Kick-off: vacuum pick head for the electrode stacking machine

Our stacking machines go to battery-cell makers who run two shifts and change sheet format several times a week. We need a vacuum pick head that takes coated electrode sheets one at a time from an open-topped material box. The machine's own axis carries the head across. The sheets cling together, so the head must also shed a second sheet before it leaves the box. We will build 200 heads a year, at a works cost of at most 1,500 euros each.

What it must do
- Carry 0.5 kg, though most sheets weigh a few grams.
- Take sheets from 110 x 65 to 180 x 140 mm, gripped within 20 mm of their edges, and change over with hand tools and no new machined parts.
- Raise the sheet at least 20 mm clear of the stack, whose top varies by 2 mm either way, and press on it with no more than 15 N.
- Finish a pick within 1 s, and last 5 million picks before overhaul.
- Report whether a sheet is held and whether the box still has sheets.
- Keep the sheet held on an emergency stop, and not sink if the air fails. Pneumatics to ISO 4414.
- Drip no grease on the sheets.

Where it fits
- Without hoses, when raised: 225 mm wide, 170 mm deep, 290 mm high, and at most 1.4 kg.
- The machine's carriage has an upright face with four M5 screws, 50 mm apart across and 15 mm up, and a 3 mm dowel hole 6.5 mm outside one upper screw. Its top edge lies 10 mm above the upper screws and may bear weight. Above that edge, 5 mm is free behind the face.
- Air comes at 0.5 to 0.7 MPa by two 6 mm hoses. An emergency stop vents only one.
- One 15-pin high-density D-sub brings 24 V DC, four outputs and eight inputs.

## Design

**Bowing the sheet**

The payload is easy and the second sheet is not. If the held sheet is bent, a sheet clinging to it has to slide or peel, so I want two rows of cups that can move relative to each other.

My first idea is a second small vertical slide under one row. With rows 90.5 mm apart, raising one by 10 mm lengthens the path between them by only 0.55 mm, and it pulls the sheet taut. A hinge does the opposite. With the cup lips 44 mm below the hinge, tipping one row by 7° brings the rows 44 x sin 7° = 5.4 mm nearer, and the sheet has to bow. I estimate a bow of 15 mm here and 23 mm at the widest setting, still to be tested. So the head has a fixed wing, a hinged wing and a crossbar with two cups on each.

The formats set the adjustment. The smallest sheet needs rows at most 95 mm apart, and the largest needs at least 140. Crossbars that slide along slotted wings give 82.5 to 172 mm. Cup holders that slide in slotted bars give 40 to 130 mm the other way, where the sheets need at most 50 and at least 100. Everything is held by screws and nuts, so a changeover needs only hand tools.

Four 15 mm cups have lips of 13.6 mm. At -60 kPa they hold 4 x 145 mm² x 0.06 = 35 N, seven times the 5 N payload. Each sits on a sprung holder with 6 mm of travel and 2 to 3 N, so the stack feels 12 N at most. The springs also absorb the 4 mm spread in stack height.

**Lifting 30 mm**

The lift has only two positions. An electric axis with its drive would use up much of the 1,500 euros to provide positions nobody asked for, so I use a bought pen cylinder of 16 mm bore and 30 mm stroke. At 0.5 MPa its rod side gives 181 mm² x 0.5 x 0.9 = 81 N. The slide, about 0.69 kg, and the payload need 23 N at twice their weight.

A round 5 mm rod cannot stop the head turning, so a size 15 profile rail with one short ball carriage guides it. A cylinder in line above the slide would put its top 280 mm above the lips, before any board or hose. I place it beside the rail. The price is a 44 mm offset: 127 N at 0.7 MPa makes 5.6 N m, and the shock absorber that brakes the slide, 27 mm to the rail's other side, adds about 3.8 N m. Over the carriage's 23 mm steel body that is a couple of about 410 N, small against its 9 kN rating.

So that rail and rod don't fight, the rod ends in a turned stainless head that floats in a T-slot of the rod block, with 0.5 mm sideways and 0.4 mm endways. That also lets the cylinder's foot be bent sheet instead of a milled bracket. Pressed on the stack, the slide therefore travels 29.6 mm.

A small shock absorber takes the last 4.5 mm down. At 0.7 MPa it sees about 0.6 J of its 1 J. Going up at 300 mm/s, slide and payload bring 0.05 J to the cylinder's bumper, which allows 0.09 J.

**Tipping the wing**

The wing and half the payload need about 0.4 N m at twice their weight. A 10 mm cylinder gives 30 N on its rod side. On a 25 mm lever at the hinge, less a fifth for friction, that is 0.6 N m, a thin margin. At the wing's tip the lever is 60 to 68 mm and I get 1.4 N m. The cylinder leans over the wing, where there is room.

Drawn in, its piston holds the wing level. Tipped, a lever on the knuckle meets an M6 screw in a hook of the slide plate, set at 7° and adjustable by 2.3° a turn. The screw takes 50 N x 66/25, about 130 N.

That load passes through the moving wing at every flick. At 0.7 MPa the cylinder pushes with 55 N before seal friction. At the slots' inner ends the moment is about 3,170 N mm on 15 mm of remaining width. At 5 mm thick that is 51 MPa, and at 4 mm it is 79. Against a fatigue limit of about 100 MPa, with the slot ends still to allow for, I take 5. That isn't proven: the notches at slot ends and countersinks, and the anodising, which lowers the limit, have to be worked out before release.

The hinge is a 5 mm hardened stainless pin in two flanged polymer bushes, which run dry. They see about 3 MPa. The cylinder's two pivots have 3.3 mm pins in acetal bushes.

**What 200 heads a year allows**

A 10,000 euro die would add 50 euros to each head in the first year, so nothing gets its own tool. Plates, wings, bars and blocks are milled from 6061-T6 and anodised, with windows and pockets where mass can go. Prismatic shapes suit this, with corner radii that a cutter can follow. The board carrier and filter strip are laser-cut from aluminium sheet, and the cylinder foot from 2.5 mm stainless. Pins, acetal bushes and the rod head are turned. The board cover and lead clamp are printed in PA12, because the cover's openings and cable saddle would be slow to mill. The same crossbar fits both wings.

Cylinders, valves, ejector, guide, cup holders and sensor are bought.

**Air, signals and the emergency stop**

The four outputs just suffice: lift, wing, vacuum and blow-off. The inputs are two switches on each cylinder, two outputs from the vacuum switch and two from one M18 ultrasonic sensor. That sensor sees the held sheet or, with none held, the stack below. Its face is 27.5 mm behind the lips, or 21.5 with the cups fully pressed in, outside its 20 mm blind zone.

Two valves sit on galleries drilled in the rear plate, with the ejector between them. The ejector takes the hose that an emergency stop leaves on, so the sheet stays held as long as the machine also leaves the ejector's output on. With their coils off, the valves send the lift up and the wing level. A pilot-operated check valve in each cylinder's rod port traps the air if the supply fails. Without its own, the wing could sag to its tilt stop whenever its air is vented. The wing's valve stands on the outer side of its cylinder, where it makes the head 6 mm wider. Both have a hand release for the trapped air.

Three hoses and three leads cross the lift in open loops. All nine leads are clamped on the board cover, and the board's four sockets differ in pin count, so no plug fits the wrong one.

**Building and servicing it**

The frame is built on the rear plate: rail, foot, lift cylinder, valves and junction box. The head is built separately on the fork body and slide plate, complete with both wings and the wing cylinder. Its carriage then runs on to the rail from below. The stop bracket and drip tray follow, and the rod block slips over the rod head. Distributor, filter, hoses and leads come last. The filter sits in an open clip, and the cups pull off by hand.

**Check against the brief**

- Payload 0.5 kg: met for lifting, with 35 N of grip against 10 N at twice its weight. The sideways pull on the cups still has to be worked out from the machine's acceleration.
- Shedding a second sheet: to be tested, at the narrowest and widest settings.
- Sheet formats and changeover: met. The cups' hoses do have to be cut to length for a new setting.
- Clear lift of 20 mm: met with the wing level. With the cups pressed in by 5 mm it is 24.6 mm.
- Pressing force: met, 12 N at most against 15 N, if the machine sets the cups 3 mm in at the stack's mid-height. Past their 6 mm, the stack would feel the cylinder.
- One pick in 1 s: to be tested. Lift travel and two flicks of the wing take about 0.4 s, and valves and vacuum take the rest.
- 5 million picks: to be tested, with the moving wing first.
- Reports: met with the wing level. A sheet that bows upward comes inside the sensor's blind zone, and then only the vacuum switch reports it.
- Emergency stop, air failure and ISO 4414: to be tested, with how long the trapped air lasts. At rest the wing and half the payload need about 0.2 N m, a seventh of the 1.4 N m that air trapped at 0.5 MPa gives. The circuit must also be checked against the standard's clauses. The buyer has yet to confirm that the ejector's output stays on; if not, its supply valve must stay open without current.
- Grease: to be tested. The carriage is sealed, and the tray catches what runs down the rail or drips from the carriage. It is 35 mm wide inside, as one of 27 mm would miss 3.5 mm on each side of the 34 mm carriage. What creeps down the slide plate meets a lip under the carriage. The lip stands out 5 mm, and the tray's gap and wall take 1.5 + 1.5 = 3 mm, so its edge hangs 2 mm inside the tray. The plate has no window behind the carriage, where grease could creep through to its front.
- Size: met, 207 x 150 x 259 mm without hoses.
- Mass: about 1.2 kg by estimate, to be tested on the scales.
- Mounting, air and plug: met. The rear plate has four M5 holes on 50 x 15 mm, the dowel 6.5 mm outside and a ledge 10 mm above the upper pair. It uses 3.2 of the 5 mm behind the face. Both air inlets take 6 mm hose, and signals and supply fill 14 of the 15 pins.
- Works cost: not costed. Quotes and machining times have to be added up against the 1,500 euros before release. Pneumatic axes, bought units, the shared crossbar and tool-free processes serve it.

Some weak spots stay open. At the widest setting the estimated bow leaves under 2 mm above the stack, so the tilt may have to be reduced there. The head cannot tell one sheet from two, so the machine needs its own double-sheet check, which the buyer hasn't agreed to yet.

design.py (build123d, millimetres) builds the pieces and their assembly, and ends with product, the parts list, where each made piece names the folder of its shop programs. Its other words: bodies: what moves as one, the first standing still; joins: how the copies of a body hold; joints: a tree, each at 0 in the pose drawn; after: joints that move first; holds_by: the pair that keeps a setting, or hand, or load; stops: copies that meet at the end of a range; loops: pins that close a linkage; followers: pushed along until they touch; springs: their two ends; cables: drawn only; order: each copy with the way it comes from, and how far; show: about six seconds of the product at work; stands: false if it is held, hung or bolted down; mounted: what a wall, door or bench holds; part_of: the larger machine; carries: the load of its use; yearly: how many are made in a year; spec: the ratings, loads, sizes and flows of such a product; drives: what moves each axis; tools: tool points with their payload. Part 1 of 3:

FILE: design.py
"""Four-cup vacuum pick head: a guided pneumatic lift, and a wing that tips toward the work, bows the sheet and so sheds a second one.

x runs along the wings, z along the crossbars, and the cups face -y, which is down in use.
Places are measured from the sheet sensor's axis and from the fork body's front face.
"""

from math import acos, atan2, cos, degrees, hypot, radians, sin, sqrt, tan

from build123d import *


AXIS_Z = 75  # the sensor's axis above the floor
LEAD_IN = 0.3  # at the mouth of each reamed hole
PIN_PLAY = 0.04  # off each pin that runs
DRILL_POINT = 140
PITCH = {2: 0.4, 3: 0.5, 4: 0.7, 5: 0.8, 6: 1, 8: 1, 10: 1, 18: 1}
CLEAR = {2: 2.4, 3: 3.4, 4: 4.5, 5: 5.5}
COUNTERBORE = {3: 6.5, 4: 8, 5: 10}
CAP_HEAD = {2: (3.8, 1.5), 3: (5.5, 2.5), 4: (7, 3), 5: (8.5, 4)}  # head and key, ISO 4762
BUTTON_HEAD = {3: (5.7, 1.65, 2), 4: (7.6, 2.2, 2.5)}  # head, height and key, ISO 7380

# Crossbars
BAR_L, BAR_W, BAR_R = 150, 18, 1
BAR_T = 5
WASHER_D, WASHER_T = 9, 1  # conical spring washer DIN 6796, pressed flat
BAR_SLOT_L, BAR_SLOT_W, BAR_SLOT_END = 55, 10.2, 5
BAR_SLOT_MID = BAR_L / 2 - BAR_SLOT_END - BAR_SLOT_L / 2
LEFT_BAR_X, RIGHT_BAR_X = -48, 42.5
LEFT_CUP_Z, RIGHT_CUP_Z = 26, 28
CUPS = [(LEFT_BAR_X, LEFT_CUP_Z), (LEFT_BAR_X, -LEFT_CUP_Z), (RIGHT_BAR_X, RIGHT_CUP_Z), (RIGHT_BAR_X, -RIGHT_CUP_Z)]

# Wings, measured from their roots
WING_L, WING_W, WING_R = 74, 24, 2
WING_T = 5  # the moving wing carries its cylinder's whole force to the tilt stop at every flick
WING_SLOT_W, WING_SLOT_TRAVEL, WING_SLOT_PITCH = 4.5, 48, 12
FIXED_SLOT_MID, MOVING_SLOT_MID = 40, 38
ROOT_HOLE, ROOT_PITCH, TIP_HOLE = 5.5, 14, 70
COUNTERSINK_D = 9
FIXED_ROOT_X, MOVING_ROOT_X = 17.5, -33
SLOT_ZS = (WING_SLOT_PITCH / 2, -WING_SLOT_PITCH / 2)
ROOT_ZS = (ROOT_PITCH / 2, -ROOT_PITCH / 2)
BAR_HOLES = [(0, z) for z in SLOT_ZS]
FIXED_ROOT_HOLES = [(ROOT_HOLE, z) for z in ROOT_ZS]
MOVING_ROOT_HOLES = [(-ROOT_HOLE, z) for z in ROOT_ZS]
TIP_HOLES = [(-TIP_HOLE, z) for z in SLOT_ZS]

# Fork body and sensor plate
BODY_LEFT, BODY_RIGHT, BODY_W, BODY_CHAMFER = -38.5, 27.5, 36, 1
BODY_T = 10
FORK_GAP, FORK_DEPTH = 26, 11
BODY_SCREW_X = 20
BODY_SCREW_SINK = 5.5
BODY_SCREW_BORES = (COUNTERBORE[5], 9)  # the right one spares the wing's threads
BODY_DOWEL_X, BODY_DOWEL_D, BODY_DOWEL_L, BODY_DOWEL_IN = 25, 2, 6, 2.5  # a push fit, shut in between two blind holes
SLIDE_DOWEL_BORE = 2.05  # takes up the error in the dowels' pitch
SQUARE, SQUARE_CHAMFER, SQUARE_PITCH = 34, 2, 22
SQUARE_T, SQUARE_SINK = 6.5, 4.2
SPIGOT_D, SPIGOT_H, SPIGOT_PLAY, RECESS_H = 22, 2, 0.1, 2.5
SENSOR_D, SENSOR_NUT_AF = 18, 24  # M18 x 1 sensor barrel
SENSOR_BORE, SENSOR_NUT_H = 18.4, 4
SENSOR_FACE_Y, SENSOR_THREAD_L, SENSOR_L = -11.5, 38, 46  # the face stays behind the bowed sheet, and its 20 of blind zone behind the cups
SQUARE_HOLES = [(i * SQUARE_PITCH / 2, j * SQUARE_PITCH / 2) for i in (-1, 1) for j in (-1, 1)]
BODY_SCREWS = [(-BODY_SCREW_X, 0), (BODY_SCREW_X, 0)]
BODY_DOWELS = [(-BODY_DOWEL_X, 0), (BODY_DOWEL_X, 0)]
BODY_WING_HOLES = [(FIXED_ROOT_X + x, z) for x, z in FIXED_ROOT_HOLES]

# Wing hinge
HINGE_X, HINGE_Y = -33.5, BODY_T / 2
HINGE_D, HINGE_L, HINGE_CHAMFER = 5, 40, 0.5
HINGE_RING_D, HINGE_RING_T, HINGE_GROOVE_D = 6.4, 0.6, 4  # crescent ring for a 5 mm shaft
BUSH_D, BUSH_PRESS, EAR_T = 7, 0.04, (BODY_W - FORK_GAP) / 2  # flanged bush 5 x 7, sold oversize for an H7 seat
BUSH_FLANGE_D, BUSH_FLANGE_T, END_PLAY = 10, 0.5, 0.1  # the flanges lie inside the fork and take the knuckle's thrust
KNUCKLE_W = FORK_GAP - 2 * BUSH_FLANGE_T - END_PLAY
KNUCKLE_TAIL = 9
KNUCKLE_HOLE_X = MOVING_ROOT_X - ROOT_HOLE - HINGE_X
GROOVE_PLAY = 0.05
HINGE_PIN = (HINGE_D, HINGE_L, HINGE_CHAMFER, BODY_W, HINGE_GROOVE_D, HINGE_RING_T)

# Tilt stop: the knuckle's round-nosed lever meets a locked screw in a hook of the slide plate
LEVER_L, LEVER_W, LEVER_ROOT_R = 25, 8, 4.5
TILT = 7
TILT_SCREW_D, TILT_SCREW_L, TILT_PAD_D, TILT_PAD_H, TILT_NUT_AF, TILT_NUT_H = 6, 25, 4, 1.5, 10, 3.2
TILT_SCREW_Y = HINGE_Y + LEVER_L - 1
HOOK_X, HOOK_W = -48, 8
TILT_PAD_X = HINGE_X - LEVER_L * sin(radians(TILT)) - LEVER_W / 2

# Wing cylinder, measured along its axis from the rod pin
PIVOT_D, PIVOT_L, PIVOT_GRIP, PIVOT_CHAMFER = 3.3, 15.2, 12, 0.3  # clevis pin of a 10 mm pen cylinder
PIVOT_RING_D, PIVOT_RING_T, PIVOT_GROOVE_D = 4.2, 0.4, 2.5
PIVOT_PIN = (PIVOT_D, PIVOT_L, PIVOT_CHAMFER, PIVOT_GRIP, PIVOT_GROOVE_D, PIVOT_RING_T)
PIVOT_BUSH_D, PIVOT_BUSH_L, PIVOT_BUSH_PRESS = 5, 3, 0.06  # an acetal bush in each tongue
PIVOT_BUSH_BORE, PIVOT_BUSH_MOUTH = 3.4, 0.2  # the bore closes to 3.33 in its seat
ROD_PIN_X = MOVING_ROOT_X - TIP_HOLE
ROD_PIN_Y, WING_CYL_SLANT, WING_CYL_SPAN, WING_STROKE = 12, 71, 126, 25
SLANT = (cos(radians(WING_CYL_SLANT)), sin(radians(WING_CYL_SLANT)))
REAR_PIN_X, REAR_PIN_Y = ROD_PIN_X + WING_CYL_SPAN * SLANT[0], ROD_PIN_Y + WING_CYL_SPAN * SLANT[1]
WING_BORE, WING_ROD_D, WING_TUBE_D, WING_COVER_D = 10, 4, 11, 14
WING_NOSE, WING_TUBE_FROM, WING_TUBE_TO, WING_TAIL = 49, 61.5, 105, 5
WING_FORK_GAP, FORK_REACH = 3.2, 8
WING_PORTS = (56, 111)
WING_RAIL_H, WING_SWITCH_SCREWS = 10, (67, 102)
WING_SWITCH_L, WING_SWITCH_H = 17, 4.5
CLEVIS_L, CLEVIS_W, CLEVIS_R, CLEVIS_THREAD = 20, 10, 4, 8
WING_ROD_THREAD = (CLEVIS_L - CLEVIS_THREAD, CLEVIS_L + 7)  # sets the wing level by 2.5 degrees each way
TONGUE_T, TONGUE_R = 4, 6.5
TIP_SEAT, TIP_SEAT_BORE = (TONGUE_T + PIVOT_BUSH_L) / 2, 4  # the bush stops on a shoulder
TIP_BASE_L, TIP_BASE_W, TIP_BASE_H = 8, 20, 6

# Slide plate, measured from its feet on the fork body
SLIDE_T = 10
SLIDE_H, FOOT_THREAD, ANCHOR_THREAD, SLIDE_DOWEL_DEPTH = 116, 9, 8, 4.5
SLIDE_LEFT, SLIDE_RIGHT = -38, 5.5  # beside the carriage
SLIDE_OUTLINE = [  # x, y, corner radius
    (-27.5, 0, 0), (-14.5, 0, 0), (-14.5, 13, 2), (-21, 19.5, 5), (-21, 38, 5), (14.5, 38, 5), (14.5, 0, 0),
    (32.5, 0, 0), (32.5, 5, 2), (22, 15.5, 5), (22, 31.5, 5), (40, 38, 2), (40, 47.5, 2), (25, 47.5, 5), (12.5, 70, 5),
    (12.5, 79, 2), (SLIDE_RIGHT, 86, 5), (SLIDE_RIGHT, SLIDE_H, 2), (SLIDE_LEFT, SLIDE_H, 2), (SLIDE_LEFT, 79, 2), (-27.5, 73, 5),
    (-27.5, 34, 5), (HOOK_X - HOOK_W, 34, 5), (HOOK_X - HOOK_W, 13, 2), (HOOK_X, 13, 2), (HOOK_X, 28, 5), (-27.5, 28, 5)]
SLIDE_WINDOWS = [  # none behind the carriage, where grease could creep through
    [(-21, 44, 4), (19, 44, 4), (4, 70, 4), (-21, 70, 4)]]
CABLE_CLIP, CABLE_CLIP_REACH, CABLE_CLIP_BORE = (-31, 94), 10, 5.2
CABLE_CLIP_T, CABLE_CLIP_R = 1.2, CABLE_CLIP_BORE / 2 + 1

# Cylinder anchor, on top of the slide plate; its finger strikes the shock absorber
ANCHOR_Y = BODY_T + SLIDE_H
ANCHOR_H, ANCHOR_SINK, ANCHOR_END_X, ANCHOR_NECK_X = 10, 4.4, -2, -51
ANCHOR_SCREW_XS = (-23, -13)
ANCHOR_DOWEL_XS = (-34, -5)  # two of the body's dowels keep the tongue in the wing's plane
ANCHOR_TONGUE_T, ANCHOR_TONGUE_L, ANCHOR_CHAMFER = 3.1, 4.5, 3
FINGER_W, FINGER_Z = 10, 21
ANCHOR_PIN_Z = ANCHOR_Y - REAR_PIN_Y

# Rear plate, measured from its lower edge and from the face that carries the rail
PLATE_LEFT, PLATE_RIGHT, PLATE_Z, PLATE_T, PLATE_CHAMFER = -34.5, 65.5, 29, 10.5, 2
LEDGE_H, SHOULDER_H = 3, 1.5
PLATE_Y, PLATE_BAR_H, PLATE_H, LEDGE_W = 58, 36, 117, 5
PLATE_MAST_X, PLATE_WAIST_X, PLATE_WAIST, PLATE_NOTCH_X, PLATE_RIM = 0, -9, 71, 59, 4
PLATE_WINDOW = [
    (3, 10, 4), (25, 10, 1.5), (25, 4, 4), (43, 4, 4), (43, 20, 4), (34, 30, 4), (16, 30, 4), (16, 23, 2), (3, 23, 4)]
PLATE_POCKET_DEPTH = 8.5
PLATE_POCKETS = [
    [(-20.5, 14, 4), (-7, 14, 4), (-7, 29, 4), (-20.5, 29, 4)],
    [(-31, 39, 4), (-12.5, 39, 4), (-12.5, 63, 4), (-31, 63, 4)],
    [(-31, 73, 4), (-10, 73, 4), (-10, 82.5, 4), (-31, 82.5, 4)]]
EDGE_HOLE_Z, SPARE_M3_XS, SPARE_M4_X = PLATE_T / 2, (10.5, 20.5), 54.5
EDGE_THREAD = {3: 6, 4: 9.5}
HOST_HOLES = [(x, y) for x in (-2, 48) for y in (6, 21)]  # four M5 on 50 x 15
HOST_DOWEL, HOST_DOWEL_D, HOST_DOWEL_L, HOST_DOWEL_OUT = (SPARE_M4_X, 21), 3, 10, 2
HOST_DOWEL_BORE, HOST_DOWEL_VENT = 2.98, 2  # undersize reamer, for the press; the dowel stops on the step to the vent
HOST_DOWEL_IN = HOST_DOWEL_L - HOST_DOWEL_OUT

# Size 15 profile guide, 24 high in all: rail 15 x 12.5, holes on 60; carriage 34 wide, 19.5 high, M4 x 6 deep on 26
RAIL_X, RAIL_W, RAIL_H, RAIL_PITCH, RAIL_SINK = -17, 15, 12.5, 60, 5.3
RAIL_L, LIFT_STROKE = 76, 30
CARRIAGE_W, CARRIAGE_H, CARRIAGE_L, CARRIAGE_STEEL_L, CARRIAGE_PITCH = 34, 19.5, 40, 23, 26
CARRIAGE_Y = 113
GUIDE_H = PLATE_Z - SLIDE_T / 2
CARRIAGE_THREAD = 6
RAIL_HOLES = [(RAIL_X, (RAIL_L + i * RAIL_PITCH) / 2) for i in (-1, 1)]
CARRIAGE_HOLES = [(RAIL_X + i * CARRIAGE_PITCH / 2, CARRIAGE_Y - BODY_T) for i in (-1, 1)]
SLIDE_SINK = 5
# Two set screws in a rib push the carriage's datum side against a shoulder of the slide plate
DATUM_X, DATUM_H, RIB_X, RIB_H = RAIL_X - CARRIAGE_W / 2, 3, RAIL_X + CARRIAGE_W / 2 + 0.5, 5
SEAT_FROM = CARRIAGE_Y - BODY_T - CARRIAGE_STEEL_L / 2
SET_SCREW_L, PUSH_PITCH, PUSH_Z = 6, 16, SLIDE_T / 2 + 2.3
PUSH_YS = [CARRIAGE_Y - BODY_T + i * PUSH_PITCH / 2 for i in (-1, 1)]
LIP_YS = (79.5, 82)  # under the carriage: it sheds grease into the drip tray, and stays above it with the lift down

# Drip tray under the rail
TRAY_W, TRAY_FROM_Z, TRAY_TO_Z, TRAY_R = 38, 6.5, 28.5, 2  # its slots cannot bring it against the slide plate
TRAY_H, TRAY_WALL, TAB_T = 8, 1.5, 2
TAB_W, TAB_PITCH, TAB_SLOT_L = 22, 12, 6.5
TRAY_L = TRAY_TO_Z - TRAY_FROM_Z
TRAY_Z = (TRAY_FROM_Z + TRAY_TO_Z) / 2
TAB_END, TAB_SLOT_Y = PLATE_Z + PLATE_T - TRAY_Z, PLATE_Z + EDGE_HOLE_Z - TRAY_Z
TAB_SCREW_XS = (RAIL_X - TAB_PITCH / 2, RAIL_X + TAB_PITCH / 2)
EDGE_HOLES = {4: (*TAB_SCREW_XS, SPARE_M4_X), 3: SPARE_M3_XS}

# Lift cylinder, its foot and the block that its rod pushes
LIFT_X, LIFT_Z, LIFT_SWITCH_TURN = 27, 15, 12
LIFT_PORT_TURN = -50  # the check valve's needle faces outward
LIFT_Y = 76  # the barrel's shoulder
LIFT_BORE, LIFT_ROD_D, LIFT_TUBE_D, LIFT_COVER_D, LIFT_FLATS = 16, 5, 17, 20, 18  # 16 mm pen cylinder
LIFT_NOSE, LIFT_TUBE_FROM, LIFT_TUBE_TO, LIFT_L, LIFT_ROD_OUT = 8, 12.5, 67.5, 77, 28
LIFT_PORTS, LIFT_SWITCHES = (8, 72), (20, 48)
LIFT_ROD_THREAD = 15
LIFT_SWITCH_L, LIFT_SWITCH_R, BAND_T = 16, 11, 0.3
FOOT_W, FOOT_NECK_W, FOOT_HEAD_R, FOOT_PITCH, FOOT_R = 42, 33, 10, 33, 2
FOOT_T, FOOT_BEND_R = 2.5, 2.5
FOOT_L, FOOT_HOLE_Y, FOOT_BORE = 19, 12.5, 10.2
FOOT_RISE = PLATE_Z - LIFT_Z
FOOT_OUTER_R = FOOT_BEND_R + FOOT_T
FOOT_HOLES = [(LIFT_X + i * FOOT_PITCH / 2, LIFT_Y - FOOT_T + FOOT_HOLE_Y - PLATE_Y) for i in (-1, 1)]
BLOCK_W, BLOCK_H, BLOCK_CHAMFER = 26, 20, 1
BLOCK_Y, BLOCK_T, BLOCK_PITCH, BLOCK_THREAD, BLOCK_SCREW_AT = 44, 12, 18, 7.5, 8.5
# The steel head on the rod floats in the block's T-slot, so that the guide puts no side load on the rod
T_SLOT_W, T_SLOT_H, T_SLOT_NECK, T_SLOT_FLOOR, ROD_FLOAT = 16, 3, 8, 2, 0.5
ROD_END_PLAY, T_SLOT_PAST = 0.4, 1  # the head can cock, and the slot runs on past it, for the angle of the bent foot
ROD_HEAD_AF, ROD_HEAD_L, ROD_HEAD_CHAMFER = 13, 11.5, 0.5
ROD_HEAD_T, ROD_NECK_D = T_SLOT_H - ROD_END_PLAY, T_SLOT_NECK - 2 * ROD_FLOAT
ROD_HEAD_Y = BLOCK_Y + T_SLOT_FLOOR + ROD_END_PLAY
ROD_NUT_AF, ROD_NUT_H = 8, 2.7  # ISO 4035 M5: it locks the head from outside the slot
BLOCK_HOLES = [(LIFT_X + i * BLOCK_PITCH / 2, BLOCK_Y + BLOCK_SCREW_AT - BODY_T) for i in (-1, 1)]

# Stop bracket and shock absorber
STOP_LEFT, STOP_ARM_W, STOP_ARM_Z, STOP_CHAMFER = -51.5, 15, 9, 1
STOP_T = PLATE_T + SHOULDER_H
STOP_Y, STOP_H, STOP_ARM_FROM, STOP_ARM_H, STOP_PITCH, STOP_GRIP = 72, 20, 2, 9, 10, 5
STOP_SCREW_YS = [STOP_Y + (STOP_H + i * STOP_PITCH) / 2 for i in (-1, 1)]
STOP_SCREW_Z = PLATE_Z - SHOULDER_H + STOP_T / 2
ABSORBER_X, ABSORBER_Z, ABSORBER_D = STOP_LEFT + STOP_ARM_W / 2, 16.5, 8
ABSORBER_L, ABSORBER_STROKE = 32, 5
ABSORBER_SPARE = 0.5  # set by its thread, so that the piston ends the stroke
ABSORBER_Y = ANCHOR_Y - LIFT_STROKE - ABSORBER_SPARE
STOP_W = PLATE_LEFT - STOP_LEFT
STOP_ARM_L = PLATE_Z - SHOULDER_H - STOP_ARM_Z
ABSORBER_HOLE = (ABSORBER_X - PLATE_LEFT, ABSORBER_Z - STOP_ARM_Z - STOP_ARM_L)

# Distributor, elbows and filter
DIST_W, DIST_T, DIST_CHAMFER = 28, 16, 2
DIST_Y, DIST_H, DIST_PORT_PITCH, DIST_SCREW_PITCH, DIST_SINK = 70, 29, 17, 16, 10
DIST_INLET_Z, PORT_THREAD = -15.5, 5
DIST_POCKET_W, DIST_POCKET_H, DIST_POCKET_DEPTH = 23, 8, 4  # in the back, for lightness
DIST_MID_Y, DIST_MID_Z = DIST_Y + DIST_H / 2, -(SLIDE_T + DIST_T) / 2
DIST_HOLES = [(i * DIST_SCREW_PITCH / 2, DIST_MID_Y - BODY_T) for i in (-1, 1)]
DIST_PORT_YS = (-DIST_PORT_PITCH / 2, DIST_PORT_PITCH / 2)
DIST_GALLERY = (DIST_H + DIST_PORT_PITCH) / 2 + 3
ELBOW_D, ELBOW_RISE, ELBOW_L, HOSE_D = 11.6, 12, 16, 6
ELBOWS = [(-1, 1, 79), (-1, -1, 47), (1, 1, 47), (1, -1, 36)]  # side, row and swing from -y
FILTER_Z, FILTER_D, FILTER_END_D = -25, 19.6, 11.6
FILTER_Y, FILTER_L = 142, 52
CLIP_D, CLIP_GAP, CLIP_LEG = 22.8, 13.4, 9
CLIP_Y, CLIP_L, CLIP_PITCH, CLIP_THREAD = 161, 15, 8, 6
STRIP_W, STRIP_T, STRIP_SCREW_YS, STRIP_END, STRIP_THREAD = 14, 3, (105, 121), 5, 6.5
STRIP_HOLES = [(0, y - BODY_T) for y in STRIP_SCREW_YS]
CLIP_SCREW_YS = (CLIP_Y - CLIP_PITCH / 2, CLIP_Y + CLIP_PITCH / 2)
CLIP_RISE = -FILTER_Z - SLIDE_T / 2 - STRIP_T
FITTING_D, FITTING_L, STUD_L = 10.4, 14, 3  # push-in fitting M5 for 6 mm hose
THROTTLE_RISE, THROTTLE_L, THROTTLE_H, SMALL_HOSE_D = 8.5, 15, 16, 4
CHECK_D, CHECK_RISE, CHECK_H = 10, 17.5, 26  # the pilot check valves of lift and wing

# Cup and sprung holder
CUP_D, CUP_LIP_D, CUP_FLOOR_D, AIR_D = 15, 13.6, 9, 2
SLEEVE_D, HOLDER_NUT_AF = 10, 14  # M10 x 1
CUP_H, NIPPLE_D, NIPPLE_NECK, NIPPLE_L, HOLDER_NUT_H = 8, 6, 4.6, 4, 3
SLEEVE_Y, SLEEVE_L, SLEEVE_BORE, SLEEVE_END, CUP_STROKE = 4, 25, 7.6, 4, 6  # the hose ends on the sleeve, and leaves the stem free
STEM_D, STEM_HEAD, STEM_FLANGE, HOLDER_BUSH_L = 5, 2, 4, 6
SPRING_D, SPRING_WIRE = 7, 0.45  # 8 active coils, 25 long when free
SPRING_L = SLEEVE_L - SLEEVE_END - STEM_HEAD - HOLDER_BUSH_L
CUP_Y = SLEEVE_Y - SLEEVE_L - CUP_STROKE - STEM_FLANGE

# Valves and ejector, on galleries drilled in the rear plate
VALVE_W, VALVE_H, VALVE_L, COIL_L, COIL_H, STATION_PITCH = 10, 14, 32, 20, 16, 10.2
VALVE_Y, GALLERY_PITCH, GALLERY_END_X, VALVE_PORT_D, VALVE_PORT_PITCH = 99, 8, -5.5, 2, 10.2
VALVE_XS, EJECTOR_X = (RAIL_X - STATION_PITCH, RAIL_X + STATION_PITCH), RAIL_X  # wing and lift
OUTLET_SWIVEL = 35  # each valve's two fittings point outward and so far up
VALVE_SCREWS, EJECTOR_SCREWS = [(-3, -12.5), (3, 12.5)], [(0, -14), (0, 14)]
EJECTOR_L, EJECTOR_H, EJECTOR_NOSE, EJECTOR_PORT_ZS = 36, 22, 35, (5.5, 16.5)
GALLERY_YS = [VALVE_Y + i * GALLERY_PITCH for i in (-1, 0, 1)]
VALVE_PORTS = [(x, y) for x in VALVE_XS for y in GALLERY_YS]
STATION_HOLES = [(x - u, VALVE_Y + v) for x in VALVE_XS for u, v in VALVE_SCREWS] + [(EJECTOR_X, VALVE_Y + v) for _, v in EJECTOR_SCREWS]

# Junction board, its carrier and cover, measured from the board's middle
BOARD_X, BOARD_Y, BOARD_W, BOARD_L, BOARD_T, BOARD_R = LIFT_X, 186, 46, 56, 1.6, 2
BOARD_HOLES = [(x, y) for x in (-19, 19) for y in (-24, 12)]
CARRIER_T, STANDOFF_L, STANDOFF_D, COVER_WALL, COVER_H, COVER_BOSS = 1.5, 5, 4.2, 1.2, 3.4, 2
COVER_GAP = 0.3
COVER_W, COVER_L = (size + 2 * (COVER_WALL + COVER_GAP) for size in (BOARD_W, BOARD_L))
CARRIER_HOLES = [(-5, 76), (-5, 113)]  # on the rear plate
CARRIER_Z = PLATE_Z + PLATE_T + CARRIER_T
BOARD_Z = CARRIER_Z - STANDOFF_L
SOCKET_PITCH, SOCKET_W, SOCKET_H, PLUG_OUT = 2, 4.5, 6, 2  # JST PH
SOCKETS = {  # pins, x, y; no two are alike, so no plug goes into another's socket
    "valves": (4, 3.5, -8), "lift switches": (6, -6, 15.5), "ejector": (7, 5, -16), "slide": (10, 0, -24)}
DSUB_W, DSUB_H, DSUB_L, DSUB_PITCH = 30.8, 12.5, 8.6, 25  # D-sub shell E
DSUB_HOLES = [(i * DSUB_PITCH / 2, BOARD_L / 2 - 4.94) for i in (-1, 1)]
LAMP = (-17, -12)
FOAM_W, FOAM_H = 4, STANDOFF_L - CARRIER_T  # shuts the gap under the board's upper edge; 5 high as sold, and so squeezed by 30%

# Leads, their clamp on the cover, and hoses
LEAD_D, SENSOR_LEAD_D = 2, 3
BUNDLE = [(0, 1.1), (1, -1.2), (-1, -1.2)]  # the three moving leads fill the clip
CLAMP_Y, CLAMP_W, CLAMP_L, CLAMP_T, CLAMP_RISE, CLAMP_SQUEEZE, CLAMP_PILOT, CLAMP_PILOT_L = 3.5, 28, 7, 4, 19, 0.4, 2.3, 8
CLAMP_SCREW_XS = (-11, 11)
GROOVES = {  # x, diameter, leads one above the other
    "lift switches": (-6.5, LEAD_D, 2), "wing switches": (-3.5, LEAD_D, 2), "sensor": (0, SENSOR_LEAD_D, 1), "valves": (3.5, LEAD_D, 2), "ejector": (6.5, LEAD_D, 2)}
EJECTOR_LEADS = [(0, y, EJECTOR_H + 4) for y in (21, 28)]
VACUUM_INLET = (0, DIST_Y + DIST_H + FITTING_L, DIST_INLET_Z)


def rounded(corners):
    """A polygon of (x, y, radius) corners."""
    with BuildSketch() as shape:
        Polygon(*[(x, y) for x, y, _ in corners], align=None)
        for x, y, radius in corners:
            if radius:
                fillet(shape.vertices().sort_by_distance((x, y, 0))[0], radius)
    return shape.sketch


def half_section(*points):
    """The (radius, z) outline of a turned shape, to be revolved about Z."""
    with BuildSketch(Plane.XZ) as shape:
        Polygon(*points, align=None)
    return shape.sketch


def rod(diameter, start, end, mode=Mode.ADD):
    """A round from start to end along Z of the present locations."""
    with Locations((0, 0, (start + end) / 2)):
        Cylinder(diameter / 2, abs(end - start), mode=mode)


def block(xs, ys, zs, mode=Mode.ADD):
    """A box between two values on each axis."""
    with Locations((sum(xs) / 2, sum(ys) / 2, sum(zs) / 2)):
        Box(*(abs(b - a) for a, b in (xs, ys, zs)), mode=mode)


def hexagon(across_flats, z=0):
    with BuildSketch(Plane.XY.offset(z)) as shape:
        RegularPolygon(across_flats / 2, 6, major_radius=False)
    return shape.sketch


def core(size):
    """The tapping drill."""
    return round(size - PITCH[size], 2)


def drill_depth(size, thread):
    return thread + 2 * PITCH[size]


def tapped(size, thread):
    """A blind tapped hole at the present locations, which ends in the drill's point."""
    radius, depth = core(size) / 2, drill_depth(size, thread)
    rod(size, 0, -thread, Mode.SUBTRACT)
    rod(core(size), 0, -depth, Mode.SUBTRACT)
    with Locations((0, 0, -depth)):
        Cone(0, radius, radius / tan(radians(DRILL_POINT / 2)), align=(Align.CENTER, Align.CENTER, Align.MAX), mode=Mode.SUBTRACT)


def lead_in(diameter, size=LEAD_IN):
    """A chamfer on the mouth of the hole at the present locations."""
    Cone(diameter / 2 - size, diameter / 2 + size, 2 * size, align=(Align.CENTER, Align.CENTER, Align.MAX), mode=Mode.SUBTRACT)


def facing(origin, normal):
    return Plane(origin=origin, z_dir=normal).location


# ---------------------------------------------------------------- made pieces


def make_crossbar():
    with BuildPart() as bar:
        with BuildSketch():
            RectangleRounded(BAR_W, BAR_L, BAR_R)
            with Locations((0, BAR_SLOT_MID), (0, -BAR_SLOT_MID)):
                SlotOverall(BAR_SLOT_L, BAR_SLOT_W, rotation=90, mode=Mode.SUBTRACT)
        extrude(amount=BAR_T)
        with Locations(*BAR_HOLES):
            Hole(4 / 2)
    return bar.part


def wing_blank(way, slot_mid):
    with BuildSketch() as blank:
        with Locations((way * WING_L / 2, 0)):
            RectangleRounded(WING_L, WING_W, WING_R)
        with Locations(*[(way * slot_mid, y) for y in SLOT_ZS]):
            SlotCenterToCenter(WING_SLOT_TRAVEL, WING_SLOT_W, mode=Mode.SUBTRACT)
    return blank.sketch


def make_fixed_wing():
    with BuildPart() as wing:
        extrude(wing_blank(1, FIXED_SLOT_MID), WING_T)
        with Locations(*FIXED_ROOT_HOLES):
            Hole(CLEAR[4] / 2)
    return wing.part


def make_moving_wing():
    with BuildPart() as wing:
        extrude(wing_blank(-1, MOVING_SLOT_MID), WING_T)
        with Locations(*[(x, y, WING_T) for x, y in MOVING_ROOT_HOLES]):
            CounterSinkHole(CLEAR[4] / 2, COUNTERSINK_D / 2, counter_sink_angle=90)
        with Locations(*TIP_HOLES):
            Hole(CLEAR[4] / 2)
    return wing.part


def fork_body_plan():
    with BuildSketch() as plan:
        with Locations(((BODY_LEFT + BODY_RIGHT) / 2, 0)):
            Rectangle(BODY_RIGHT - BODY_LEFT, BODY_W)
        chamfer(plan.vertices().group_by(Axis.X)[-1], BODY_CHAMFER)
    return plan.sketch


def make_fork_body():
    with BuildPart() as body:
        extrude(fork_body_plan(), -BODY_T)
        chamfer(body.edges().filter_by(Axis.Y).group_by(Axis.X)[0], BODY_CHAMFER)
        block((BODY_LEFT, BODY_LEFT + FORK_DEPTH), (-FORK_GAP / 2, FORK_GAP / 2), (-BODY_T, 0), Mode.SUBTRACT)
        with BuildSketch():
            with Locations((BODY_LEFT, FORK_GAP / 2), (BODY_LEFT, -FORK_GAP / 2)):
                RegularPolygon(LEAD_IN, 4)
        extrude(amount=-BODY_T, mode=Mode.SUBTRACT)
        CounterBoreHole(SENSOR_BORE / 2, SPIGOT_D / 2, RECESS_H)
        lead_in(SPIGOT_D)
        for screw, bore in zip(BODY_SCREWS, BODY_SCREW_BORES):
            with Locations(screw):
                CounterBoreHole(CLEAR[5] / 2, bore / 2, BODY_SCREW_SINK)
        with Locations(*SQUARE_HOLES, *BODY_WING_HOLES):
            Hole(4 / 2)
        with Locations(*[facing((x, y, -BODY_T), (0, 0, -1)) for x, y in BODY_DOWELS]):
            Hole(BODY_DOWEL_D / 2, BODY_DOWEL_IN)
            lead_in(BODY_DOWEL_D)
        with Locations(*[facing((HINGE_X, side * BODY_W / 2, -HINGE_Y), (0, side, 0)) for side in (1, -1)]):
            Hole(BUSH_D / 2, EAR_T + 1)
        with Locations(*[facing((HINGE_X, side * FORK_GAP / 2, -HINGE_Y), (0, -side, 0)) for side in (1, -1)]):
            lead_in(BUSH_D)
    return body.part


def make_sensor_plate():
    with BuildPart() as plate:
        with BuildSketch() as plan:
            Rectangle(SQUARE, SQUARE)
            chamfer(plan.vertices(), SQUARE_CHAMFER)
        extrude(amount=SQUARE_T)
        rod(SPIGOT_D - SPIGOT_PLAY, 0, -SPIGOT_H)
        chamfer(plate.edges().group_by(Axis.Z)[0], LEAD_IN)
        with Locations((0, 0, SQUARE_T)):
            Hole(SENSOR_BORE / 2)
            lead_in(SENSOR_BORE)
            with Locations(*SQUARE_HOLES):
                CounterBoreHole(CLEAR[4] / 2, COUNTERBORE[4] / 2, SQUARE_SINK)
    return plate.part


def knuckle_hub():
    with BuildSketch() as hub:
        Circle(BODY_T / 2)
        Rectangle(KNUCKLE_TAIL, BODY_T, align=(Align.MAX, Align.CENTER))
    return hub.sketch


def knuckle_plan():
    """The hub with the lever for the tilt stop."""
    with BuildSketch() as plan:
        add(knuckle_hub())
        with Locations((0, LEVER_L / 2)):
            SlotCenterToCenter(LEVER_L, LEVER_W, rotation=90)
        fillet([plan.vertices().sort_by_distance((-LEVER_W / 2, BODY_T / 2, 0))[0], plan.vertices().sort_by_distance((LEVER_W / 2, BODY_T / 3, 0))[0]], LEVER_ROOT_R)
    return plan.sketch


def make_knuckle():
    with BuildPart() as knuckle:
        extrude(knuckle_hub(), KNUCKLE_W / 2, both=True)
        chamfer(knuckle.edges().filter_by(Plane.XY), LEAD_IN)
        extrude(knuckle_plan(), LEVER_W / 2, both=True)
        Hole(HINGE_D / 2)
        with Locations(*[facing((0, 0, side * KNUCKLE_W / 2), (0, 0, side)) for side in (1, -1)]):
            lead_in(HINGE_D)
        with Locations(*[facing((KNUCKLE_HOLE_X, 0, z), (0, 1, 0)) for z in ROOT_ZS]):
            Hole(4 / 2)
        with Locations(facing((-KNUCKLE_TAIL, 0, 0), (-1, 0, 0))):  # set screw
            Hole(3 / 2, KNUCKLE_TAIL)
    return knuckle.part


def make_tip_bracket():
    with BuildPart() as bracket:
        with BuildSketch():  # the tongue's flanks run from the base's corners to its round head
            reach = hypot(TIP_BASE_L / 2, ROD_PIN_Y)
            touch = atan2(-ROD_PIN_Y, TIP_BASE_L / 2) + acos(TONGUE_R / reach)
            x, y = TONGUE_R * cos(touch), ROD_PIN_Y + TONGUE_R * sin(touch)
            with BuildLine():
                Polyline((-x, y), (-TIP_BASE_L / 2, 0), (TIP_BASE_L / 2, 0), (x, y))
                ThreePointArc((x, y), (0, ROD_PIN_Y + TONGUE_R), (-x, y))
            make_face()
        extrude(amount=TONGUE_T / 2, both=True)
        block((-TIP_BASE_L / 2, TIP_BASE_L / 2), (0, TIP_BASE_H), (-TIP_BASE_W / 2, TIP_BASE_W / 2))
        with BuildSketch(Plane.XZ.offset(-ROD_PIN_Y)):  # lead-in for the clevis
            with Locations((TONGUE_R, TONGUE_T / 2), (TONGUE_R, -TONGUE_T / 2)):
                RegularPolygon(LEAD_IN, 4)
        revolve(axis=Axis((0, ROD_PIN_Y, 0), (0, 0, 1)), revolution_arc=180, mode=Mode.SUBTRACT)
        with Locations((0, ROD_PIN_Y, TONGUE_T / 2)):
            CounterBoreHole(TIP_SEAT_BORE / 2, PIVOT_BUSH_D / 2, TIP_SEAT)
            lead_in(PIVOT_BUSH_D)
        with Locations(*[facing((0, 0, z), (0, -1, 0)) for z in SLOT_ZS]):
            Hole(4 / 2)
    return bracket.part


def grooved_pin(diameter, length, edge, grip, groove_d, ring_t):
    with BuildPart() as pin:
        rod(diameter - PIN_PLAY, -length / 2, length / 2)
        chamfer(pin.edges().filter_by(GeomType.CIRCLE), edge)
        for side in (1, -1):
            start, end = side * (grip / 2 + GROOVE_PLAY), side * (grip / 2 + 2 * GROOVE_PLAY + ring_t)
            rod(diameter, start, end, Mode.SUBTRACT)
            rod(groove_d, start, end)
    return pin.part


def make_hinge_pin():
    return grooved_pin(*HINGE_PIN)


def make_pivot_pin():
    return grooved_pin(*PIVOT_PIN)


def make_pivot_bush():
    with BuildPart() as bush:
        rod(PIVOT_BUSH_D + PIVOT_BUSH_PRESS, -PIVOT_BUSH_L / 2, PIVOT_BUSH_L / 2)
        chamfer(bush.edges().group_by(Axis.Z)[0], LEAD_IN)
        Hole(PIVOT_BUSH_BORE / 2)
        with Locations(facing((0, 0, -PIVOT_BUSH_L / 2), (0, 0, -1))):
            lead_in(PIVOT_BUSH_BORE, PIVOT_BUSH_MOUTH)
    return bush.part


def make_slide_plate():
    with BuildPart() as plate:
        extrude(Pos(0, 0, -SLIDE_T / 2) * rounded(SLIDE_OUTLINE), SLIDE_T + RIB_H)
        face, top, far = SLIDE_T / 2, SLIDE_T / 2 + RIB_H, SLIDE_H
        block((-far, far), (0, SEAT_FROM), (face, top), Mode.SUBTRACT)
        block((DATUM_X, RIB_X), (0, far), (face, top), Mode.SUBTRACT)
        block((-far, DATUM_X), (0, far), (face + DATUM_H, top), Mode.SUBTRACT)
        chamfer(plate.edges().filter_by(Axis.Y).filter_by_position(Axis.X, DATUM_X, DATUM_X).sort_by(Axis.Z)[-1], LEAD_IN)
        block((DATUM_X, DATUM_X + CARRIAGE_W), LIP_YS, (face, top))
        for window in SLIDE_WINDOWS:
            extrude(rounded(window), SLIDE_T, both=True, mode=Mode.SUBTRACT)
        with Locations(*[facing((x, y, -SLIDE_T / 2), (0, 0, -1)) for x, y in CARRIAGE_HOLES]):
            CounterBoreHole(CLEAR[4] / 2, COUNTERBORE[4] / 2, SLIDE_SINK)
        with Locations(*BLOCK_HOLES):
            Hole(CLEAR[4] / 2)
        with Locations(*DIST_HOLES, CABLE_CLIP):
            Hole(3 / 2)
        with Locations(*[facing((x, y, -SLIDE_T / 2), (0, 0, -1)) for x, y in STRIP_HOLES]):
            tapped(3, STRIP_THREAD)
        with Locations(*[facing((SLIDE_RIGHT, y, PUSH_Z), (1, 0, 0)) for y in PUSH_YS]):
            Hole(3 / 2, SLIDE_RIGHT - RIB_X)
        with Locations(facing((HOOK_X - HOOK_W, TILT_SCREW_Y - BODY_T, 0), (-1, 0, 0))):
            Hole(TILT_SCREW_D / 2, HOOK_W)
        with Locations(*[facing((x, 0, z), (0, -1, 0)) for x, z in BODY_SCREWS]):
            tapped(5, FOOT_THREAD)
        with Locations(*[facing((x, 0, z), (0, -1, 0)) for x, z in BODY_DOWELS], *[facing((x, SLIDE_H, 0), (0, 1, 0)) for x in ANCHOR_DOWEL_XS]):
            Hole(SLIDE_DOWEL_BORE / 2, SLIDE_DOWEL_DEPTH)
            lead_in(SLIDE_DOWEL_BORE)
        with Locations(*[facing((x, SLIDE_H, 0), (0, 1, 0)) for x in ANCHOR_SCREW_XS]):
            tapped(4, ANCHOR_THREAD)
    return plate.part


def anchor_plan():
    """Seen along the lift: the tongue, the bar on the slide plate and the finger; x from the rear pin."""
    neck, end, finger = ANCHOR_NECK_X - REAR_PIN_X, ANCHOR_END_X - REAR_PIN_X, ABSORBER_X - REAR_PIN_X
    tongue, bar = ANCHOR_TONGUE_T / 2, SLIDE_T / 2
    return rounded([
        (-ANCHOR_TONGUE_L, -tongue, 0), (neck, -tongue, 3.2), (neck, -bar, 0), (end, -bar, 1), (end, bar, 1),
        (finger + FINGER_W / 2, bar, 3.5), (finger + FINGER_W / 2, FINGER_Z, 2), (finger - FINGER_W / 2, FINGER_Z, 2),
        (finger - FINGER_W / 2, tongue, 3.5), (-ANCHOR_TONGUE_L, tongue, 0)])


def make_cylinder_anchor():
    with BuildPart() as anchor:
        extrude(anchor_plan(), -ANCHOR_H)
        chamfer(anchor.edges().filter_by(Axis.Y).group_by(Axis.X)[0], ANCHOR_CHAMFER)
        chamfer(anchor.edges().filter_by(Plane.XZ).filter_by_position(Axis.X, -ANCHOR_TONGUE_L, ANCHOR_CHAMFER - ANCHOR_TONGUE_L), LEAD_IN)
        with Locations(*[facing((0, side * ANCHOR_TONGUE_T / 2, ANCHOR_PIN_Z), (0, side, 0)) for side in (1, -1)]):
            Hole(PIVOT_BUSH_D / 2, ANCHOR_TONGUE_T)
            lead_in(PIVOT_BUSH_D)
        with Locations(*[(x - REAR_PIN_X, 0) for x in ANCHOR_DOWEL_XS]):
            Hole(BODY_DOWEL_D / 2, BODY_DOWEL_IN)
            lead_in(BODY_DOWEL_D)
        with Locations(*[facing((x - REAR_PIN_X, 0, -ANCHOR_H), (0, 0, -1)) for x in ANCHOR_SCREW_XS]):
            CounterBoreHole(CLEAR[4] / 2, COUNTERBORE[4] / 2, ANCHOR_SINK)
    return anchor.part


def make_rod_block():
    with BuildPart() as rod_block:
        block((-BLOCK_W / 2, BLOCK_W / 2), (-BLOCK_H / 2, BLOCK_H / 2), (-BLOCK_T, 0))
        rim = rod_block.edges().group_by(Axis.Z)[-1]
        chamfer(rim.sort_by(Axis.Y)[1:], BLOCK_CHAMFER)
        Hole(LIFT_ROD_D / 2)
        lead_in(LIFT_ROD_D)
        for width, depth in ((T_SLOT_W, T_SLOT_H), (T_SLOT_NECK, BLOCK_T)):
            with BuildSketch(Plane.XY.offset(-T_SLOT_FLOOR)):
                with Locations((0, T_SLOT_PAST - BLOCK_H / 2)):
                    SlotCenterToCenter(BLOCK_H, width, rotation=90)
            extrude(amount=-depth, mode=Mode.SUBTRACT)
        chamfer(rod_block.edges().filter_by(Axis.X).group_by(Axis.Y)[0].filter_by_position(Axis.Z, -T_SLOT_FLOOR - T_SLOT_H, -T_SLOT_FLOOR), LEAD_IN)
        with Locations(*[facing((x - LIFT_X, -BLOCK_H / 2, -BLOCK_SCREW_AT), (0, -1, 0)) for x, _ in BLOCK_HOLES]):
            tapped(4, BLOCK_THREAD)
    return rod_block.part


def make_rod_head():
    """Turned from hexagon bar; z runs from the flange toward the cylinder."""
    flat, corner, neck, edge = ROD_HEAD_AF / 2, ROD_HEAD_AF / sqrt(3) + 0.1, ROD_NECK_D / 2, ROD_HEAD_CHAMFER
    with BuildPart() as head:
        extrude(hexagon(ROD_HEAD_AF), ROD_HEAD_L)
        revolve(half_section((0, 0), (flat + 0.1, 0), (corner, edge), (corner, ROD_HEAD_T - edge), (flat + 0.1, ROD_HEAD_T), (neck, ROD_HEAD_T),
                             (neck, ROD_HEAD_L - LEAD_IN), (neck - LEAD_IN, ROD_HEAD_L), (0, ROD_HEAD_L)), mode=Mode.INTERSECT)
        Hole(LIFT_ROD_D / 2)
    return head.part


def distributor_pockets():
    with BuildSketch() as pockets:
        with Locations(*[(0, y) for y in DIST_PORT_YS]):
            RectangleRounded(DIST_POCKET_W, DIST_POCKET_H, 3.5)
    return pockets.sketch


def make_distributor():
    with BuildPart() as dist:
        with BuildSketch() as plan:
            Rectangle(DIST_W, DIST_H)
            chamfer(plan.vertices(), DIST_CHAMFER)
        extrude(amount=DIST_T / 2, both=True)
        extrude(Pos(0, 0, DIST_T / 2) * distributor_pockets(), -DIST_POCKET_DEPTH, mode=Mode.SUBTRACT)
        with Locations(*[facing((side * DIST_W / 2, y, 0), (side, 0, 0)) for side in (1, -1) for y in DIST_PORT_YS]):
            Hole(core(5) / 2, DIST_W / 2)
            Hole(5 / 2, PORT_THREAD)
        with Locations(facing((0, DIST_H / 2, DIST_INLET_Z - DIST_MID_Z), (0, 1, 0))):
            Hole(core(5) / 2, DIST_GALLERY)
            Hole(5 / 2, PORT_THREAD)
        with Locations(*[facing((x, 0, -DIST_T / 2), (0, 0, -1)) for x, _ in DIST_HOLES]):
            CounterBoreHole(CLEAR[3] / 2, COUNTERBORE[3] / 2, DIST_SINK)
    return dist.part


def filter_strip_plan():
    ys = [y - STRIP_SCREW_YS[0] for y in (*STRIP_SCREW_YS, *CLIP_SCREW_YS)]
    with BuildSketch() as plan:
        with Locations((0, ys[-1] / 2)):
            RectangleRounded(STRIP_W, ys[-1] + 2 * STRIP_END, 2)
        with Locations(*[(0, y) for y in ys]):
            Circle(CLEAR[3] / 2, mode=Mode.SUBTRACT)
    return plan.sketch


def make_filter_strip():
    with BuildPart() as strip:
        extrude(filter_strip_plan(), STRIP_T)
    return strip.part


def rear_plate_plan():
    c = PLATE_CHAMFER
    return rounded([
        (PLATE_LEFT, c, 0), (PLATE_LEFT + c, 0, 0), (PLATE_RIGHT - c, 0, 0), (PLATE_RIGHT, c, 0),
        (PLATE_RIGHT, PLATE_RIM, 0), (PLATE_NOTCH_X, PLATE_RIM, 5.5), (PLATE_NOTCH_X, PLATE_BAR_H - LEDGE_W, 5.5), (PLATE_RIGHT, PLATE_BAR_H - LEDGE_W, 0),
        (PLATE_RIGHT, PLATE_BAR_H, 0), (PLATE_WAIST_X, PLATE_BAR_H, 6), (PLATE_WAIST_X, PLATE_WAIST - 9, 6),
        (PLATE_MAST_X, PLATE_WAIST, 2), (PLATE_MAST_X, PLATE_H, 2), (PLATE_LEFT, PLATE_H, 2)])


def make_rear_plate():
    with BuildPart() as plate:
        extrude(Pos(0, 0, -SHOULDER_H) * rear_plate_plan(), SHOULDER_H + PLATE_T + LEDGE_H)
        # The rail lies against a shoulder; the ledge hangs on the host's carriage.
        block((RAIL_X - RAIL_W / 2, PLATE_RIGHT), (0, PLATE_H), (-SHOULDER_H, 0), Mode.SUBTRACT)
        block((PLATE_LEFT, PLATE_RIGHT), (RAIL_L, PLATE_H), (-SHOULDER_H, 0), Mode.SUBTRACT)
        for ys in ((0, PLATE_BAR_H - LEDGE_W), (PLATE_BAR_H, PLATE_H)):
            block((PLATE_LEFT, PLATE_RIGHT), ys, (PLATE_T, PLATE_T + LEDGE_H), Mode.SUBTRACT)
        extrude(rounded(PLATE_WINDOW), PLATE_T, mode=Mode.SUBTRACT)
        for pocket in PLATE_POCKETS:
            extrude(Pos(0, 0, PLATE_T) * rounded(pocket), -PLATE_POCKET_DEPTH, mode=Mode.SUBTRACT)
        for size, places in ((5, HOST_HOLES), (4, RAIL_HOLES + FOOT_HOLES), (3, CARRIER_HOLES), (2, STATION_HOLES)):
            with Locations(*places):
                Hole(size / 2)
        with Locations((*HOST_DOWEL, PLATE_T)):
            CounterBoreHole(HOST_DOWEL_VENT / 2, HOST_DOWEL_BORE / 2, HOST_DOWEL_IN)
            lead_in(HOST_DOWEL_BORE)
        for size, xs in EDGE_HOLES.items():
            with Locations(*[facing((x, 0, EDGE_HOLE_Z), (0, -1, 0)) for x in xs]):
                tapped(size, EDGE_THREAD[size])
        with Locations(*[facing((PLATE_LEFT, y - PLATE_Y, STOP_SCREW_Z - PLATE_Z), (-1, 0, 0)) for y in STOP_SCREW_YS]):
            tapped(4, EDGE_THREAD[4])
        # Exhaust, supply and exhaust galleries, with a port up to each valve
        for size, y in zip((3, 5, 3), GALLERY_YS):
            with Locations(facing((PLATE_LEFT, y, EDGE_HOLE_Z), (-1, 0, 0))):
                Hole(core(size) / 2, GALLERY_END_X - PLATE_LEFT)
                Hole(size / 2, PORT_THREAD)
        with Locations(*VALVE_PORTS):
            rod(VALVE_PORT_D, 0, EDGE_HOLE_Z, Mode.SUBTRACT)
    return plate.part


def tray_hollow():
    with BuildSketch() as hollow:
        RectangleRounded(TRAY_W - 2 * TRAY_WALL, TRAY_L - 2 * TRAY_WALL, 3.5)
    return hollow.sketch


def make_drip_tray():
    with BuildPart() as tray:
        with BuildSketch():
            RectangleRounded(TRAY_W, TRAY_L, TRAY_R)
        extrude(amount=TRAY_H)
        fillet(tray.edges().group_by(Axis.Z)[-1], TRAY_R - 0.01)
        with BuildSketch() as tab:
            Rectangle(TAB_W, TAB_END, align=(Align.CENTER, Align.MIN))
            fillet(tab.vertices().group_by(Axis.Y)[-1], TRAY_R)
            with Locations(*[(x - RAIL_X, TAB_SLOT_Y) for x in TAB_SCREW_XS]):
                SlotOverall(TAB_SLOT_L, CLEAR[4], rotation=90, mode=Mode.SUBTRACT)
        extrude(amount=TAB_T)
        extrude(tray_hollow(), TRAY_H - TRAY_WALL, mode=Mode.SUBTRACT)
    return tray.part


def stop_block_plan():
    with BuildSketch() as plan:
        Rectangle(STOP_W, STOP_H, align=(Align.MAX, Align.MIN))
    return plan.sketch

def make_stop_bracket():
    """x runs from the rear plate's edge, y from the bracket's lower face, z from the arm's root."""
    with BuildPart() as stop:
        extrude(stop_block_plan(), STOP_T)
        chamfer(stop.edges().filter_by(Axis.X).group_by(Axis.Y)[0], STOP_CHAMFER)
        block((-STOP_W, STOP_ARM_W - STOP_W), (STOP_ARM_FROM, STOP_ARM_FROM + STOP_ARM_H), (-STOP_ARM_L, 0))
        with Locations(facing((ABSORBER_HOLE[0], 0, ABSORBER_HOLE[1]), (0, 1, 0))):
            Hole(ABSORBER_D / 2)
        with Locations(*[facing((-STOP_W, y - STOP_Y, STOP_T / 2), (-1, 0, 0)) for y in STOP_SCREW_YS]):
            CounterBoreHole(CLEAR[4] / 2, COUNTERBORE[4] / 2, STOP_W - STOP_GRIP)
    return stop.part


def foot_upright():
    """Seen along the cylinder; y runs from the face on the rear plate."""
    reach = hypot(FOOT_NECK_W / 2, FOOT_RISE - FOOT_OUTER_R)
    touch = atan2(FOOT_OUTER_R - FOOT_RISE, FOOT_NECK_W / 2) + acos(FOOT_HEAD_R / reach)
    x, y = FOOT_HEAD_R * cos(touch), FOOT_RISE + FOOT_HEAD_R * sin(touch)
    with BuildSketch() as plan:
        with BuildLine():
            Polyline((-x, y), (-FOOT_NECK_W / 2, FOOT_OUTER_R), (FOOT_NECK_W / 2, FOOT_OUTER_R), (x, y))
            ThreePointArc((x, y), (0, FOOT_RISE + FOOT_HEAD_R), (-x, y))
        make_face()
        with Locations((0, FOOT_RISE)):
            Circle(FOOT_BORE / 2, mode=Mode.SUBTRACT)
    return plan.sketch


def foot_flange():
    """y runs from the upright's outer face."""
    neck, half, start = FOOT_NECK_W / 2, FOOT_W / 2, FOOT_OUTER_R + 1
    with BuildSketch() as plan:
        add(rounded([(-neck, FOOT_OUTER_R, 0), (neck, FOOT_OUTER_R, 0), (neck, start, 0), (half, start, FOOT_R), (half, FOOT_L, FOOT_R),
                     (-half, FOOT_L, FOOT_R), (-half, start, FOOT_R), (-neck, start, 0)]))
        with Locations(*[(x - LIFT_X, FOOT_HOLE_Y) for x, _ in FOOT_HOLES]):
            Circle(CLEAR[4] / 2, mode=Mode.SUBTRACT)
    return plan.sketch


def make_cylinder_foot():
    with BuildPart() as foot:
        extrude(foot_flange(), FOOT_T)
        extrude(Plane.XZ * foot_upright(), FOOT_T, dir=(0, 1, 0))
        with BuildSketch(Plane.YZ):
            with Locations((FOOT_OUTER_R, FOOT_OUTER_R)):
                Circle(FOOT_OUTER_R)
                Circle(FOOT_BEND_R, mode=Mode.SUBTRACT)
            Rectangle(FOOT_OUTER_R, FOOT_OUTER_R, align=Align.MIN, mode=Mode.INTERSECT)
        extrude(amount=FOOT_NECK_W / 2, both=True)
    return foot.part


def board_carrier_plan():
    """Seen from the board's side, so that x is turned round."""
    ears = [(BOARD_X - x, PLATE_Y + y - BOARD_Y) for x, y in CARRIER_HOLES]
    half, top, bottom, edge = COVER_W / 2, COVER_L / 2, -COVER_L / 2, ears[0][0] + 5
    with BuildSketch() as plan:
        add(rounded([(-half, bottom, 2), (half - 10, bottom, 3), (half + 2, ears[0][1] - 5, 2), (edge, ears[0][1] - 5, 2),
                     (edge, ears[1][1] + 5, 2), (half, ears[1][1] + 17, 3), (half, top, 2), (-half, top, 2)]))
        with Locations(*ears):
            Circle(CLEAR[3] / 2, mode=Mode.SUBTRACT)
        with Locations(*BOARD_HOLES):
            Circle(STANDOFF_D / 2, mode=Mode.SUBTRACT)
    return plan.sketch


def make_board_carrier():
    with BuildPart() as carrier:
        extrude(board_carrier_plan(), CARRIER_T)
    return carrier.part


def make_junction_board():
    with BuildPart() as board:
        with BuildSketch():
            RectangleRounded(BOARD_W, BOARD_L, BOARD_R)
            with Locations(*BOARD_HOLES, *DSUB_HOLES):
                Circle(3.2 / 2, mode=Mode.SUBTRACT)
        extrude(amount=BOARD_T)
    return board.part


def socket_length(pins):
    return (pins + 1) * SOCKET_PITCH


def make_board_cover():
    """z runs from the board's top face; the skirt stops just short of the carrier, and is open only for the host plug."""
    skirt, half_w, half_l = -(BOARD_T + STANDOFF_L - CARRIER_T - COVER_GAP), COVER_W / 2, COVER_L / 2
    plug_x, plug_y = DSUB_W / 2 + COVER_GAP, BOARD_L / 2 - DSUB_L - COVER_GAP
    with BuildPart() as cover:
        block((-half_w, half_w), (-half_l, half_l), (skirt, COVER_H))
        fillet(cover.edges().filter_by(Axis.Z), 2)
        block((COVER_WALL - half_w, half_w - COVER_WALL), (COVER_WALL - half_l, half_l - COVER_WALL), (skirt, COVER_H - COVER_WALL), Mode.SUBTRACT)
        with Locations(*BOARD_HOLES):
            rod(COUNTERBORE[3] + 2 * COVER_WALL, 0, COVER_H)
            rod(COUNTERBORE[3], COVER_BOSS, COVER_H, Mode.SUBTRACT)
            Hole(CLEAR[3] / 2)
        block((-plug_x - COVER_WALL, plug_x + COVER_WALL), (plug_y - COVER_WALL, half_l), (0, COVER_H))  # a collar round the host plug
        block((-plug_x, plug_x), (plug_y, half_l), (skirt, COVER_H), Mode.SUBTRACT)
        # The clamp's saddle stands on the board; its grooves are shallower than the leads that lie in them.
        with BuildSketch(Plane.XY):
            with Locations((0, CLAMP_Y)):
                RectangleRounded(CLAMP_W, CLAMP_L, 2)
        extrude(amount=CLAMP_RISE)
        with BuildSketch(Plane.XZ.offset(-CLAMP_Y)):
            for x, diameter, count in GROOVES.values():
                with Locations((x, CLAMP_RISE)):
                    SlotOverall(2 * (count * diameter - CLAMP_SQUEEZE), diameter, rotation=90)
        extrude(amount=CLAMP_L / 2, both=True, mode=Mode.SUBTRACT)
        with Locations(*[(x, CLAMP_Y, CLAMP_RISE) for x in CLAMP_SCREW_XS]):
            Hole(CLAMP_PILOT / 2, CLAMP_PILOT_L)
        with Locations(LAMP):
            Hole(2 / 2)
        for pins, x, y in SOCKETS.values():
            with Locations((x, y, COVER_H)):
                Box(socket_length(pins) + 2 * COVER_GAP, SOCKET_W + 2 * COVER_GAP, 2 * COVER_H, mode=Mode.SUBTRACT)
    return cover.part


def make_lead_clamp():
    """Screwed down on the cover's saddle, it squeezes all nine leads."""
    with BuildPart() as clamp:
        with BuildSketch():
            RectangleRounded(CLAMP_W, CLAMP_L, 2)
        extrude(amount=CLAMP_T)
        chamfer(clamp.edges().filter_by(Plane.XY), 0.5)
        with Locations(*[(x, 0) for x in CLAMP_SCREW_XS]):
            Hole(CLEAR[3] / 2)
    return clamp.part


# ---------------------------------------------------------------- bought pieces


def make_cap_screw(size, length):
    head, key = CAP_HEAD[size]
    with BuildPart() as screw:
        rod(head, 0, size)
        chamfer(screw.edges().group_by(Axis.Z)[-1], size / 10)
        rod(size, 0, -length)
        extrude(hexagon(key, size), -0.55 * size, mode=Mode.SUBTRACT)
    return screw.part


def make_button_screw(size, length):
    head, height, key = BUTTON_HEAD[size]
    with BuildPart() as screw:
        revolve(half_section((0, -length), (size / 2, -length), (size / 2, 0), (head / 2, 0), (head / 2, 0.15 * height),
                             (0.42 * head, 0.55 * height), (0.22 * head, height), (0, height)))
        extrude(hexagon(key, height), -0.6 * height, mode=Mode.SUBTRACT)
    return screw.part


def make_countersunk_screw():
    with BuildPart() as screw:
        revolve(half_section((0, -12), (2, -12), (2, -2.48), (4.48, 0), (0, 0)))
        extrude(hexagon(2.5), -1.8, mode=Mode.SUBTRACT)
    return screw.part


def make_set_screw():
    with BuildPart() as screw:
        rod(3, 0, -SET_SCREW_L)
        extrude(hexagon(1.5), -2, mode=Mode.SUBTRACT)
    return screw.part


def make_tilt_screw():
    """z runs back from the face of its acetal pad."""
    with BuildPart() as screw:
        rod(TILT_SCREW_D, TILT_PAD_H, TILT_PAD_H + TILT_SCREW_L)
        chamfer(screw.edges().filter_by(GeomType.CIRCLE), 0.5)
        rod(TILT_PAD_D, 0, TILT_PAD_H)
        extrude(hexagon(3, TILT_PAD_H + TILT_SCREW_L), -3.5, mode=Mode.SUBTRACT)
    return screw.part


def make_tapping_screw():
    with BuildPart() as screw:
        revolve(half_section((0, -9.5), (0.3, -9.5), (1.45, -7.2), (1.45, 0), (2.75, 0), (2.75, 1.4), (1.8, 2.4), (0, 2.4)))
        for size in ((3, 0.6), (0.6, 3)):
            with Locations((0, 0, 2.4)):
                Box(*size, 3, mode=Mode.SUBTRACT)
    return screw.part


def make_nut(size, across_flats, height):
    with BuildPart() as nut:
        extrude(hexagon(across_flats), height)
        inner, outer = across_flats / 2, across_flats / sqrt(3) + 0.1
        drop = (outer - inner) * 0.4
        crown = half_section((size / 2, 0), (inner - 0.1, 0), (outer, drop), (outer, height - drop), (inner - 0.1, height), (size / 2, height))
        revolve(crown, mode=Mode.INTERSECT)
    return nut.part
